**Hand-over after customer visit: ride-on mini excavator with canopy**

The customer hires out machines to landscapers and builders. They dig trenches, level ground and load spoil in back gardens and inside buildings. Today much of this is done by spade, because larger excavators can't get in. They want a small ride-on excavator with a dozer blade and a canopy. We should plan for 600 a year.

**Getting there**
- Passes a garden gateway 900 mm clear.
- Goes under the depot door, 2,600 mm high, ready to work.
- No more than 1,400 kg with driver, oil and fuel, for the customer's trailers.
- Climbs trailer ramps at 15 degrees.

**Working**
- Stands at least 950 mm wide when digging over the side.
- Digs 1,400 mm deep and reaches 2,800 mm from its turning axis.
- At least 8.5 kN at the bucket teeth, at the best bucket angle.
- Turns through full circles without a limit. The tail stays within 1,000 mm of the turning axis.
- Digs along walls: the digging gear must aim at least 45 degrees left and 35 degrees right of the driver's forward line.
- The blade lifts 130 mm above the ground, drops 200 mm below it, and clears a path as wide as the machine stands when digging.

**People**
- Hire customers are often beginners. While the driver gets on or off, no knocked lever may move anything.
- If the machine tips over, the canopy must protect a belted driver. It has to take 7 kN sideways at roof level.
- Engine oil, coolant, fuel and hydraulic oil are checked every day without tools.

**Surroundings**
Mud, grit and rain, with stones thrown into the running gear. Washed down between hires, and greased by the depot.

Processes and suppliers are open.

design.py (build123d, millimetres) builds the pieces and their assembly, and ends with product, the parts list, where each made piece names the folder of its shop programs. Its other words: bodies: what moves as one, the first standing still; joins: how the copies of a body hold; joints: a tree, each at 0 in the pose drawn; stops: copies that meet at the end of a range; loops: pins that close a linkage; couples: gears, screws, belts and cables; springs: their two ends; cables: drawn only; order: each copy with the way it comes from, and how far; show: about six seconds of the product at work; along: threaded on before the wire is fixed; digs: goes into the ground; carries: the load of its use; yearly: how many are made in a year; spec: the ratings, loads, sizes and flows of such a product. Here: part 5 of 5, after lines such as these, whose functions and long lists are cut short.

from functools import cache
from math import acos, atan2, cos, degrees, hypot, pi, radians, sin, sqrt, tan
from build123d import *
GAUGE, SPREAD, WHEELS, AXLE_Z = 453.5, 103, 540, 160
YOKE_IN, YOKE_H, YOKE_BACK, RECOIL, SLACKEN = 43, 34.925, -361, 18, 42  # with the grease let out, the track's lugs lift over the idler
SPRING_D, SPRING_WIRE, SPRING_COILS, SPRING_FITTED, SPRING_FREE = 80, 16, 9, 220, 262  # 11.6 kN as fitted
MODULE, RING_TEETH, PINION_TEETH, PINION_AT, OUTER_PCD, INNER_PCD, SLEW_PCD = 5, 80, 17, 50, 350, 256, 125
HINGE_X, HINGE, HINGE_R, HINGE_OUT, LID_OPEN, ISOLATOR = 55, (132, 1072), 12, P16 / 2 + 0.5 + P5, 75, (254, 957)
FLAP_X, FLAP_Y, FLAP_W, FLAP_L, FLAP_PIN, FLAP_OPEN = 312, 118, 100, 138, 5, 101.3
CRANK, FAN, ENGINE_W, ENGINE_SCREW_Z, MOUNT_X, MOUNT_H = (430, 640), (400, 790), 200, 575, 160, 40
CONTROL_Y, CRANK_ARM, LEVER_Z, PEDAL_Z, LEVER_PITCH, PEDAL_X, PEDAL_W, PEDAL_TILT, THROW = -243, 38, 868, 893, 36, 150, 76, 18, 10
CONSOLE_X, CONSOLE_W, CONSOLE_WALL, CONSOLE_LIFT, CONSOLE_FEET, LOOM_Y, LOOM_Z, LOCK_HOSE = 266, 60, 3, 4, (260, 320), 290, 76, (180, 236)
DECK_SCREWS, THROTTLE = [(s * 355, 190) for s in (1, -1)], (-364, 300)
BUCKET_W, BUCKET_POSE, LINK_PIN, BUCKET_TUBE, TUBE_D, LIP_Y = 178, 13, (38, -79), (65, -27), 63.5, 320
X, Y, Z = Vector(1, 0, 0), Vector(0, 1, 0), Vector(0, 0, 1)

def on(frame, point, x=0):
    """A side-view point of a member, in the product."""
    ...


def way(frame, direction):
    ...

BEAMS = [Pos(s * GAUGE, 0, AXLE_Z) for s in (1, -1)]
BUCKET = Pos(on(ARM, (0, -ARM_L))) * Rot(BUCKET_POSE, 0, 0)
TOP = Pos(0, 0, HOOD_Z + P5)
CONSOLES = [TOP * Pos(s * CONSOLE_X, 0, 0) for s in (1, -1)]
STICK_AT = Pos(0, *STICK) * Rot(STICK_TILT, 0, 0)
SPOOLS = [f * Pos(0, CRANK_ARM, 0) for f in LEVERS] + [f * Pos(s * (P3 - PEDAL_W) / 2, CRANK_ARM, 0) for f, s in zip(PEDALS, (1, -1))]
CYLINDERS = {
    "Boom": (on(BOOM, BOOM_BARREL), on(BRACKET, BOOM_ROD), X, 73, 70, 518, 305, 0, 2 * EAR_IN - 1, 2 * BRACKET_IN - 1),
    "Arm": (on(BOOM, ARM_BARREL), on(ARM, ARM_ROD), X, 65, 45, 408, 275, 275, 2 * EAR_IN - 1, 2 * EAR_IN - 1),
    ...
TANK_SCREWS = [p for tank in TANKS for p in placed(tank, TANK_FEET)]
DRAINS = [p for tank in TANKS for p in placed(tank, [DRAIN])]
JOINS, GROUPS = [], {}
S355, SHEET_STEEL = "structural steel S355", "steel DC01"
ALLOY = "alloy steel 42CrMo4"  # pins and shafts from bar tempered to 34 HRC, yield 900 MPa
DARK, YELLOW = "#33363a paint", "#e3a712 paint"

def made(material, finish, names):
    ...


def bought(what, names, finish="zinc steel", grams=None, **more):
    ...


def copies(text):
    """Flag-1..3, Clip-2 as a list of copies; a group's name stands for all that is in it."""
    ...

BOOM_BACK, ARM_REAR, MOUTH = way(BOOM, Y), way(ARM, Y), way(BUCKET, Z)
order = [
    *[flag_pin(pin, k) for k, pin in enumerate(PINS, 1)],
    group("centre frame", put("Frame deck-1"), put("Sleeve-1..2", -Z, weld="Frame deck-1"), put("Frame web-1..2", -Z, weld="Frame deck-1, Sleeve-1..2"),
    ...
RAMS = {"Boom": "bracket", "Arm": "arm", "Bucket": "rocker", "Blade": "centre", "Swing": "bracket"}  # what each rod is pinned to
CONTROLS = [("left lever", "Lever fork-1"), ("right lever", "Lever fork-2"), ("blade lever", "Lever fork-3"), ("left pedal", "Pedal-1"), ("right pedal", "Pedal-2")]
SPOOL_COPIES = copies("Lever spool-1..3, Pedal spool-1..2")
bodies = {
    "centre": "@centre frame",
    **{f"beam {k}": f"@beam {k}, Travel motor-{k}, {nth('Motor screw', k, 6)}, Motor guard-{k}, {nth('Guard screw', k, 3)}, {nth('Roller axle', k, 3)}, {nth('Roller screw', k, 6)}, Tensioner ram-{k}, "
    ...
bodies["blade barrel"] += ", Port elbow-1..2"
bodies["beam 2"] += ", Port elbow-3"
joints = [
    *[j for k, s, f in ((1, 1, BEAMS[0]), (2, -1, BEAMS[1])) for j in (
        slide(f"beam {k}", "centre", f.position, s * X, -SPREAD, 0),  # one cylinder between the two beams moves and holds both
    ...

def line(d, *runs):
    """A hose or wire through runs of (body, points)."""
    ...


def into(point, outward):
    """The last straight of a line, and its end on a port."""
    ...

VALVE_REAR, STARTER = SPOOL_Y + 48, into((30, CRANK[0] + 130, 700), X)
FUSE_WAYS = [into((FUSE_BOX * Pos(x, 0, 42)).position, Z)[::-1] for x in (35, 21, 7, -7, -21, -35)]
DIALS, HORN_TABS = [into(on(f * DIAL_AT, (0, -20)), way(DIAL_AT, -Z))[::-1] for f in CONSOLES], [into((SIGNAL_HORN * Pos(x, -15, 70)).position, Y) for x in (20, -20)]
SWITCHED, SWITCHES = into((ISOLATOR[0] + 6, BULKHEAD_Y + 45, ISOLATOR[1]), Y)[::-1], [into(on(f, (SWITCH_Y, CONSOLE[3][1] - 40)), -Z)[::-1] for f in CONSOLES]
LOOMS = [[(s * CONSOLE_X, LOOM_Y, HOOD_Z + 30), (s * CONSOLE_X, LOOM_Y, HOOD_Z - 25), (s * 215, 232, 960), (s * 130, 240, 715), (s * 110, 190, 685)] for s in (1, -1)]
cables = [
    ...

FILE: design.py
    line(8, ("upper", [*SWITCHES[0], *LOOMS[0][:3], (90, 200, 860), *FUSE_WAYS[1][::-1]])),  # key switch: fused feed, and on, preheat and start back
    line(8, ("upper", [*FUSE_WAYS[2], (0, 260, 790), *into((20, CRANK[0] - ENGINE_W / 2, 800), -Y)])),  # engine harness: glow plugs, stop and starter solenoids, alternator, oil and coolant senders
    *[line(5, ("upper", [*DIALS[k], *LOOMS[k][:3], (s * 90, 200, 860), *FUSE_WAYS[4][::-1]])) for k, s in enumerate((1, -1))],  # the dials: feed, earth and senders
    line(4, ("upper", [*FUSE_WAYS[5], (-150, 215, 810), *HORN_TABS[0]])),  # the horn, and on to the button in the right joystick
    line(4, ("upper", [*HORN_TABS[1][::-1], *LOOMS[1][2::-1], on(CONSOLES[1], (232, LOOM_Z)), *into(on(CONSOLES[1] * STICK_AT, (0, -85)), way(STICK_AT, -Z))])),
    line(6, ("upper", [*SWITCHES[1], *LOOMS[1][:3], (-90, 200, 860), *FUSE_WAYS[3][::-1]])),  # fused feed to the speed switch
    line(6, ("upper", [*SWITCHES[1], *LOOMS[1], *into((-90, VALVE_REAR, 680), Y)])),  # the solenoids for speed and track width
    line(6, ("upper", [*into(on(TOP * Pos(*THROTTLE), (0, -45)), -Z)[::-1], (-220, 290, 965), *into((-105, CRANK[0], 965), -X)])),  # throttle
]

product = {
    "name": "Mini excavator, 1.2 t",
    "yearly": 600,

    "pieces": {
        **made(S355, DARK, "Frame deck, Sleeve, Frame web, Belly plate, Pedestal, Pedestal flange, Pedestal gusset, Horn, Clevis lug, Left beam, Right beam, Beam wall, Guide, Thrust plate, Beam pad, Slide bar, Beam end, "
               "Motor plate, Motor band, Motor guard, Screw boss, Yoke, Blade plate, Blade back, Blade end, Blade arm, Blade boss, Wing plate, Wing root, Wing end, Base plate, Ring guard, Pinion guard, Front wall, "
               "Left wall, Right wall, Frame rib, Nose, Nose boss, Anchor post, Anchor rib, Pillar, Pillar cap, Standoff, Engine foot, Battery strap, Battery tray, Tank body, Tank side, Oil tank lid, Fuel tank lid, Tank port, Gauge boss, Drain boss, Baffle, Filler neck, Floor, Floor rail, Filler flap, Footrest, "
               "Footrest cheek, Step, Step rib, Lever gate, Lever hub, Lever fork, Left lever, Right lever, Blade lever, Pedal stand, Pedal, Bulkhead, Hinge lug, Hinge ear, Seat lid, Hood deck, Console bracket, Front post, Post foot, Hoop, "
               "Hoop leg, Hoop foot, Cross rail, Bow, Splice strap, Splice tab, Roof bar, Roof boss, Bracket back, Bracket side, Bracket boss, Rod boss, Kingpin lug, Kingpin collar, Swing arm, Bucket shell, Bucket tube, "
               "Bucket side, Bucket strip, Bucket ear"),
        **made(S355, YELLOW, "Boom side, Boom top, Boom bottom, Foot diaphragm, Tip diaphragm, Left foot fork, Right foot fork, Foot web, Foot boss, Tip fork, Tip boss, Tip rib, Boom ear, Arm side, Arm front, "
               "Arm back, Cheek, Cheek web, Arm hub, Pivot boss, Upper thumb lug, Lower thumb lug, Hose boss, Valve pad, Rocker, Pin collar, Link plate, Link eye, Vent grille"),
        **made(SHEET_STEEL, YELLOW, "Hood back, Left hood tail, Right hood tail, Left hood side, Right hood side, Left hood corner, Right hood corner, Left skirt, Right skirt, Left corner cover, Right corner cover, Roof"),
        **made(SHEET_STEEL, DARK, "Beam cover, Hatch"),
        **made(S355, "zinc steel", "Flag, Spigot"),
        **made(ALLOY, "zinc steel", "Clevis pin, Ear pin, Bucket pin, Rocker pin, Foot pin, Tip pin, Rod pin, Kingpin, Roller axle, Idler axle, Lever shaft"),
        **made("case-hardening steel 16MnCr5", "steel", "Pinion"),
        **made("free-cutting steel 11SMnPb30", "zinc steel", "Pedal shaft, Hinge pin"),
        **made("steel C45", DARK, "Sprocket"),
        **made("wear steel 450 HB", DARK, "Lip"),
        **made(ALLOY, DARK, "Tooth, Left side cutter, Right side cutter"),
        **made("ductile iron", DARK, "Roller, Idler"),
        **made("cast iron", DARK, "Counterweight"),
        **made("phosphor bronze", "bronze", "Bush, Link bush, Main bush, Kingpin bush"),
        **made("spring steel", "blackened steel", "Recoil spring"),
        **made("ASA", "#26282b plastic", "Console shell, Console lid"),
        **made("rubber EPDM", "black rubber", "Grip"),
        **bought("rubber track 180 x 72 x 43", "Track", "black rubber", 36000, material="rubber NR"),
        **bought("hydraulic two-speed travel motor with reduction gear and brake valve, 370 and 185 cm3 a turn, 960 Nm at 18 MPa", "Travel motor, Motor hub", DARK, 8500),
        **bought("grease track tensioner, hydraulic linear actuator with 45 mm barrel, 32 mm ram and 57 stroke", "Tensioner, Tensioner ram"),
        **bought("shaft seal DIN 3760 AS 25 x 32 x 7", "Seal", "black rubber", 5, material="rubber NBR"),
        **bought("slewing bearing 410 mm, outer teeth m5 z80", "Slew ring, Slew race", "steel"),
        **bought("hydraulic orbital slew motor 200 cm3 with crossover reliefs at 12.5 MPa, 360 Nm, spring-applied disc brake 400 Nm, 32 mm keyed shaft", "Slew motor, Slew shaft", DARK),
        **bought("hydraulic rotary joint, 10 passages", "Rotary joint body, Rotary joint spindle", DARK),
        **{n: piece for name, c in CYLINDERS.items() for part, finish in (("barrel", DARK), ("rod", "chrome")) for n, piece in bought(
            f"hydraulic linear actuator, double-acting cylinder {c[3] - 10}/30 x {c[6]}, {'30 MPa with load-holding check valve' if name == 'Blade' else '18 MPa'}, eyes with bushes and nipples", f"{name} {part}", finish).items()},
        **bought("compact 90 degree hose elbow DN5, swivel stud G1/4 with O-ring, 35 MPa", "Port elbow"),
        **bought("diesel engine 719 cm3 10.2 kW with fan, starter, alternator, air cleaner, silencer and SAE A pump drive", "Engine", "grey paint", 78000),
        **bought("load-sensing piston pump 10 cm3, 25 L/min, SAE A", "Pump", DARK, 8000),
        **bought("radiator with oil cooler, shroud, fan guard and duct", "Radiator", "aluminium", 9000),
        **bought("rubber mount 50 x 40, M10", "Engine mount", "black rubber", 150),
        **bought("rubber grommet for a 36 hole", "Foot grommet", "black rubber"), **bought("rubber grommet for a 44 hole", "Boom grommet", "black rubber"),
        **bought("rubber grommet for a 34 hole", "Loom grommet", "black rubber"), **bought("rubber grommet for a 24.5 hole", "Deck grommet", "black rubber"), **bought("rubber grommet for a 56 hole", "Frame grommet", "black rubber"),
        **bought("oval rubber grommet for a 66 x 100 hole", "Wall grommet", "black rubber"), **bought("oval rubber grommet for a 60 x 90 hole", "Bracket grommet", "black rubber"),
        **bought("AGM starter battery 12 V 30 Ah 385 A, size 30L, 166 x 126 x 175", "Battery", "black plastic", 10000),
        **bought("battery pole clamp with 250 A fuse and cover", "Main fuse", "#c0281e plastic", 90),
        **bought("fuse box with 40 A feed fuse and blade fuses 30, 15, 10, 5, 5 and 5 A", "Fuse box", "black plastic", 120),
        **bought("disc horn 12 V 3 A, 70 mm", "Signal horn", "black plastic", 200),
        **bought("hour meter with voltmeter 12 V", "Hour meter", "black plastic", 50),
        **bought("coolant temperature gauge 12 V with oil pressure and charge warnings", "Warning gauge", "black plastic", 50),
        **bought("self-adhesive EPDM foam strip 30 x 6", "Battery pad", "black rubber", 3),
        **bought("flush grease nipple DIN 3405 M6", "Nipple"),
        **bought("weld nut DIN 929 M10", "Weld nut", DARK, material="mild steel S235"),
        **bought("steel spacer 6.4 x 18 x 4", "Console spacer"),
        **bought("load-sensing sectional main valve: 18 MPa relief, port reliefs, 3.5 MPa pilot supply, pilot-opened inlet cut-off for all sections, 5 direct and 4 piloted spools centred by springs of 200 N preload "
                 "(slew limited to 8 L/min, swing and blade to 6), 12 V solenoids for speed and track width", "Main valve, Lever spool, Pedal spool", "steel"),
        **bought("pilot joystick valve with bellows and push button, spring-centred", "Joystick, Joystick handle", "black plastic", 700),
        **bought("pilot shut-off valve with detented hand lever", "Lock valve, Lock lever", "#c0281e paint"),
        **bought("two-way ball valve block G3/8", "Shut off valve"),
        **bought("suspension seat with belt and rails", "Seat", "#26282b plastic", 16000),
        **bought("key switch 12 V, 4 positions", "Key switch", "black plastic", 80),
        **bought("hand throttle with friction lock", "Throttle", "black plastic", 250),
        **bought("battery isolator 12 V 200 A", "Isolator", "black plastic", 90),
        **bought("panel nut M24 x 1.5", "Panel nut"),
        **bought("rotary switch 12 V 10 A, 3 positions: slow, fast, track width", "Speed switch", "black plastic", 80),
        **bought("fluted filler cap M30 x 1.5 with seal, breather and dipstick", "Filler cap", "black plastic", 60),
        **bought("screw-in suction strainer M26 x 1.5, 125 micron, 25 L/min", "Suction strainer", grams=250),
        **bought("in-line return filter M26 x 1.5, 10 micron, 30 L/min, with bypass", "Return filter", "aluminium", 500),

        **bought("in-line diesel filter M26 x 1.5 with water trap", "Fuel filter", "aluminium", 200),

        **bought("magnetic drain plug M12 x 12 with sealing washer", "Drain plug"),
        **bought("oil level gauge with O-rings, 127 between its bolts", "Sight gauge", "clear", 90),
        **bought("hollow bolt M12 x 30 with sealing washer, for the level gauge", "Gauge bolt"),
        **bought("quarter-turn T-handle latch with detent, key lock and 8 mm steel cam", "Latch, Latch handle", "blackened steel"),
        **bought("weld-on hinge 80 long", "Flap hinge, Flap leaf", DARK, material="mild steel S235"),
        **bought("tapered rubber lever knob, push-on", "Knob", "black rubber", 50, material="rubber EPDM"),
        **bought("weld-on lifting eye, 1 t", "Lifting eye", DARK, material=S355),
        **bought("wide washer 10.5 x 40 x 3", "Pinion washer"),
        **{n: {"bought": size} for size, names in {
            "ISO4017 M8x16": "Strap screw, Flag screw", "ISO4017 M8x20": "Valve screw, Seat screw", "ISO4017 M8x30": "Tank screw", "ISO4017 M16x25": "Stop screw",
            "ISO4017 M10x25": "Pinion screw, Engine screw, Floor screw, Rotary joint screw, Hoop bolt", "ISO4017 M10x30": "Slew motor screw, Base screw", "ISO4017 M10x35": "Splice bolt, Post bolt", "ISO4017 M12x20": "Wing screw",
            "ISO4017 M12x25": "Roller screw", "ISO4017 M12x35": "Counterweight bolt", "ISO4017 M16x45": "Slew bolt", "ISO4762 M6x12": "Joystick screw", "ISO4762 M6x16": "Console foot screw",
            "ISO4762 M6x25": "Lock valve screw", "ISO4762 M6x50": "Shut off valve screw", "ISO4762 M8x45": "Short cross bolt", "ISO4762 M8x70": "Tip cross bolt", "ISO4762 M8x55": "Rocker cross bolt", "ISO4762 M8x75": "Long cross bolt",
            "ISO4762 M10x25": "Motor screw", "ISO4762 M10x35": "Sprocket screw, Pump screw", "ISO7380 M6x8": "Beam cover screw, Hatch screw, Hood screw", "ISO7380 M6x12": "Deck screw, Fuse box screw",
            "ISO7380 M8x12": "Footrest screw, Roof screw, Latch screw, Signal horn screw", "ISO7380 M8x16": "Guard screw, Cover screw, Tail screw", "ISO10642 M12x30": "Tooth screw", "ISO10642 M12x45": "Cutter screw",
            "TAPPING 4.2x16": "Console screw", "ISO7040 M8": "Cross bolt nut", "ISO7040 M10": "Mount nut, Splice nut", "ISO7040 M12": "Cutter nut", "ISO7040 M16": "Tensioner nut", "DIN6799 9": "Clip",
        }.items() for n in names.split(", ")},
    },
    "bodies": {name: copies(text) for name, text in bodies.items()},
    "joins": JOINS,
    "joints": joints,
    "stops": [
        *[{"joint": f"{name.lower()} rod", "at": end, "between": [f"{name} barrel-1", f"{name} rod-1"]} for name in RAMS for end in (-CYLINDERS[name][7], CYLINDERS[name][6] - CYLINDERS[name][7])],
        *[stop for k in (1, 2) for stop in (
            {"joint": f"beam {k}", "at": 0, "between": [f"Slide bar-{2 * k - 1}", f"Stop screw-{2 * k - 1}"]}, {"joint": f"beam {k}", "at": -SPREAD, "between": [f"Beam pad-{k}", "Sleeve-1"]},
            {"joint": f"yoke {k}", "at": 0, "between": [f"Yoke-{k}", f"Tensioner nut-{2 * k - 1}"]}, {"joint": f"yoke {k}", "at": RECOIL, "between": [f"Yoke-{k}", f"Tensioner-{k}"]},
            {"joint": f"tensioner {k}", "at": 0, "between": [f"Idler-{k}", f"Track-{k}"]}, {"joint": f"tensioner {k}", "at": SLACKEN, "between": [f"Tensioner-{k}", f"Thrust plate-{k}"]},
            {"joint": f"flap {k}", "at": 0, "between": [f"Filler flap-{k}", "Floor-1"]}, {"joint": f"flap {k}", "at": FLAP_OPEN, "between": [f"Filler flap-{k}", ("Left hood corner-1", "Right hood corner-1")[k - 1]]})],
        {"joint": "lid", "at": 0, "between": ["Seat lid-1", "Hood deck-1"]}, {"joint": "lid", "at": LID_OPEN, "between": ["Hinge ear-1", "Hood deck-1"]},
        *[{"joint": name, "at": s * THROW, "between": [spool, "Main valve-1"]} for (name, _), spool in zip(CONTROLS, SPOOL_COPIES) for s in (1, -1)],
    ],
    "loops": [
        *[{"between": [f"{name.lower()} rod", body], "at": CYLINDERS[name][1], "axis": CYLINDERS[name][2]} for name, body in RAMS.items()],
        {"between": ["link", "bucket"], "at": on(BUCKET, LINK_PIN), "axis": X},
        *[{"between": [name, f"{name} spool"], "type": "slot", "at": f.position, "axis": X, "along": Y} for (name, _), f in zip(CONTROLS, SPOOLS)],
    ],
    "couples": [
        {"follows": "pinion", "drive": "upper", "ratio": RING_TEETH / PINION_TEETH, "between": ["Pinion-1", "Slew ring-1"]},  # it is the pinion that drives, walking round the fixed ring
        *[{"follows": f"idler {k}", "drive": f"sprocket {k}", "between": [f"Idler-{k}", f"Sprocket-{k}"], "belt": f"Track-{k}"} for k in (1, 2)],
    ],
    "springs": [{"copy": f"Recoil spring-{k}", "from": [f"yoke {k}", on(f, (YOKE_BACK, 0))], "to": [f"tensioner {k}", on(f, (YOKE_BACK + SPRING_FITTED, 0))]} for k, f in enumerate(BEAMS, 1)],
    "cables": cables,
    "order": order,
    "show": [
        {"move": {"arm rod": -200, "bucket rod": -200, "blade rod": 20, "left joystick.tilt": 10, "blade lever": THROW}, "seconds": 1.1},
        {"move": {"boom rod": 160, "left joystick.tilt": 0, "right joystick.tilt": 10, "blade lever": 0}, "seconds": 1},
        {"move": {"boom rod": 132, "arm rod": -130, "bucket rod": -150, "left joystick.tilt": -10, "right joystick.tilt": 0}, "seconds": 0.7},
        {"move": {"boom rod": 120, "arm rod": -110, "bucket rod": 0}, "seconds": 0.7},
        {"move": {"boom rod": 30, "upper": 50, "left joystick.tilt": 0}, "seconds": 1.1},
        {"move": {"arm rod": -190, "bucket rod": -220}, "seconds": 0.8},
        {"move": {"upper": 0, "boom rod": 0, "arm rod": 0, "bucket rod": 0, "blade rod": 0}, "seconds": 1.2},
    ],
    "digs": copies("Bucket shell-1, Tooth-1..3, Left side cutter-1, Right side cutter-1, Blade plate-1"),
    "carries": [{"on": ["Seat-1"], "newtons": 1000}],
    "spec": {
        "size": [None, 1085, 2273], "grams": 1100000, "volts": 12,  # dry; 1200 kg with driver, oil and fuel
        "work": [{"drive": "bucket rod", "by": "fluid", "out": "bucket", "travel": 180, "rated": 42700}, {"drive": "arm rod", "by": "fluid", "out": "arm", "travel": 120, "rated": 42700},
                 {"drive": "boom rod", "by": "fluid", "out": "boom", "travel": 117, "rated": 56000}],
        "loads": [{"on": "Tooth-2", "newtons": 8700, "way": -MOUTH, "at": on(BUCKET, (LIP_Y, 290))}],
    },
}
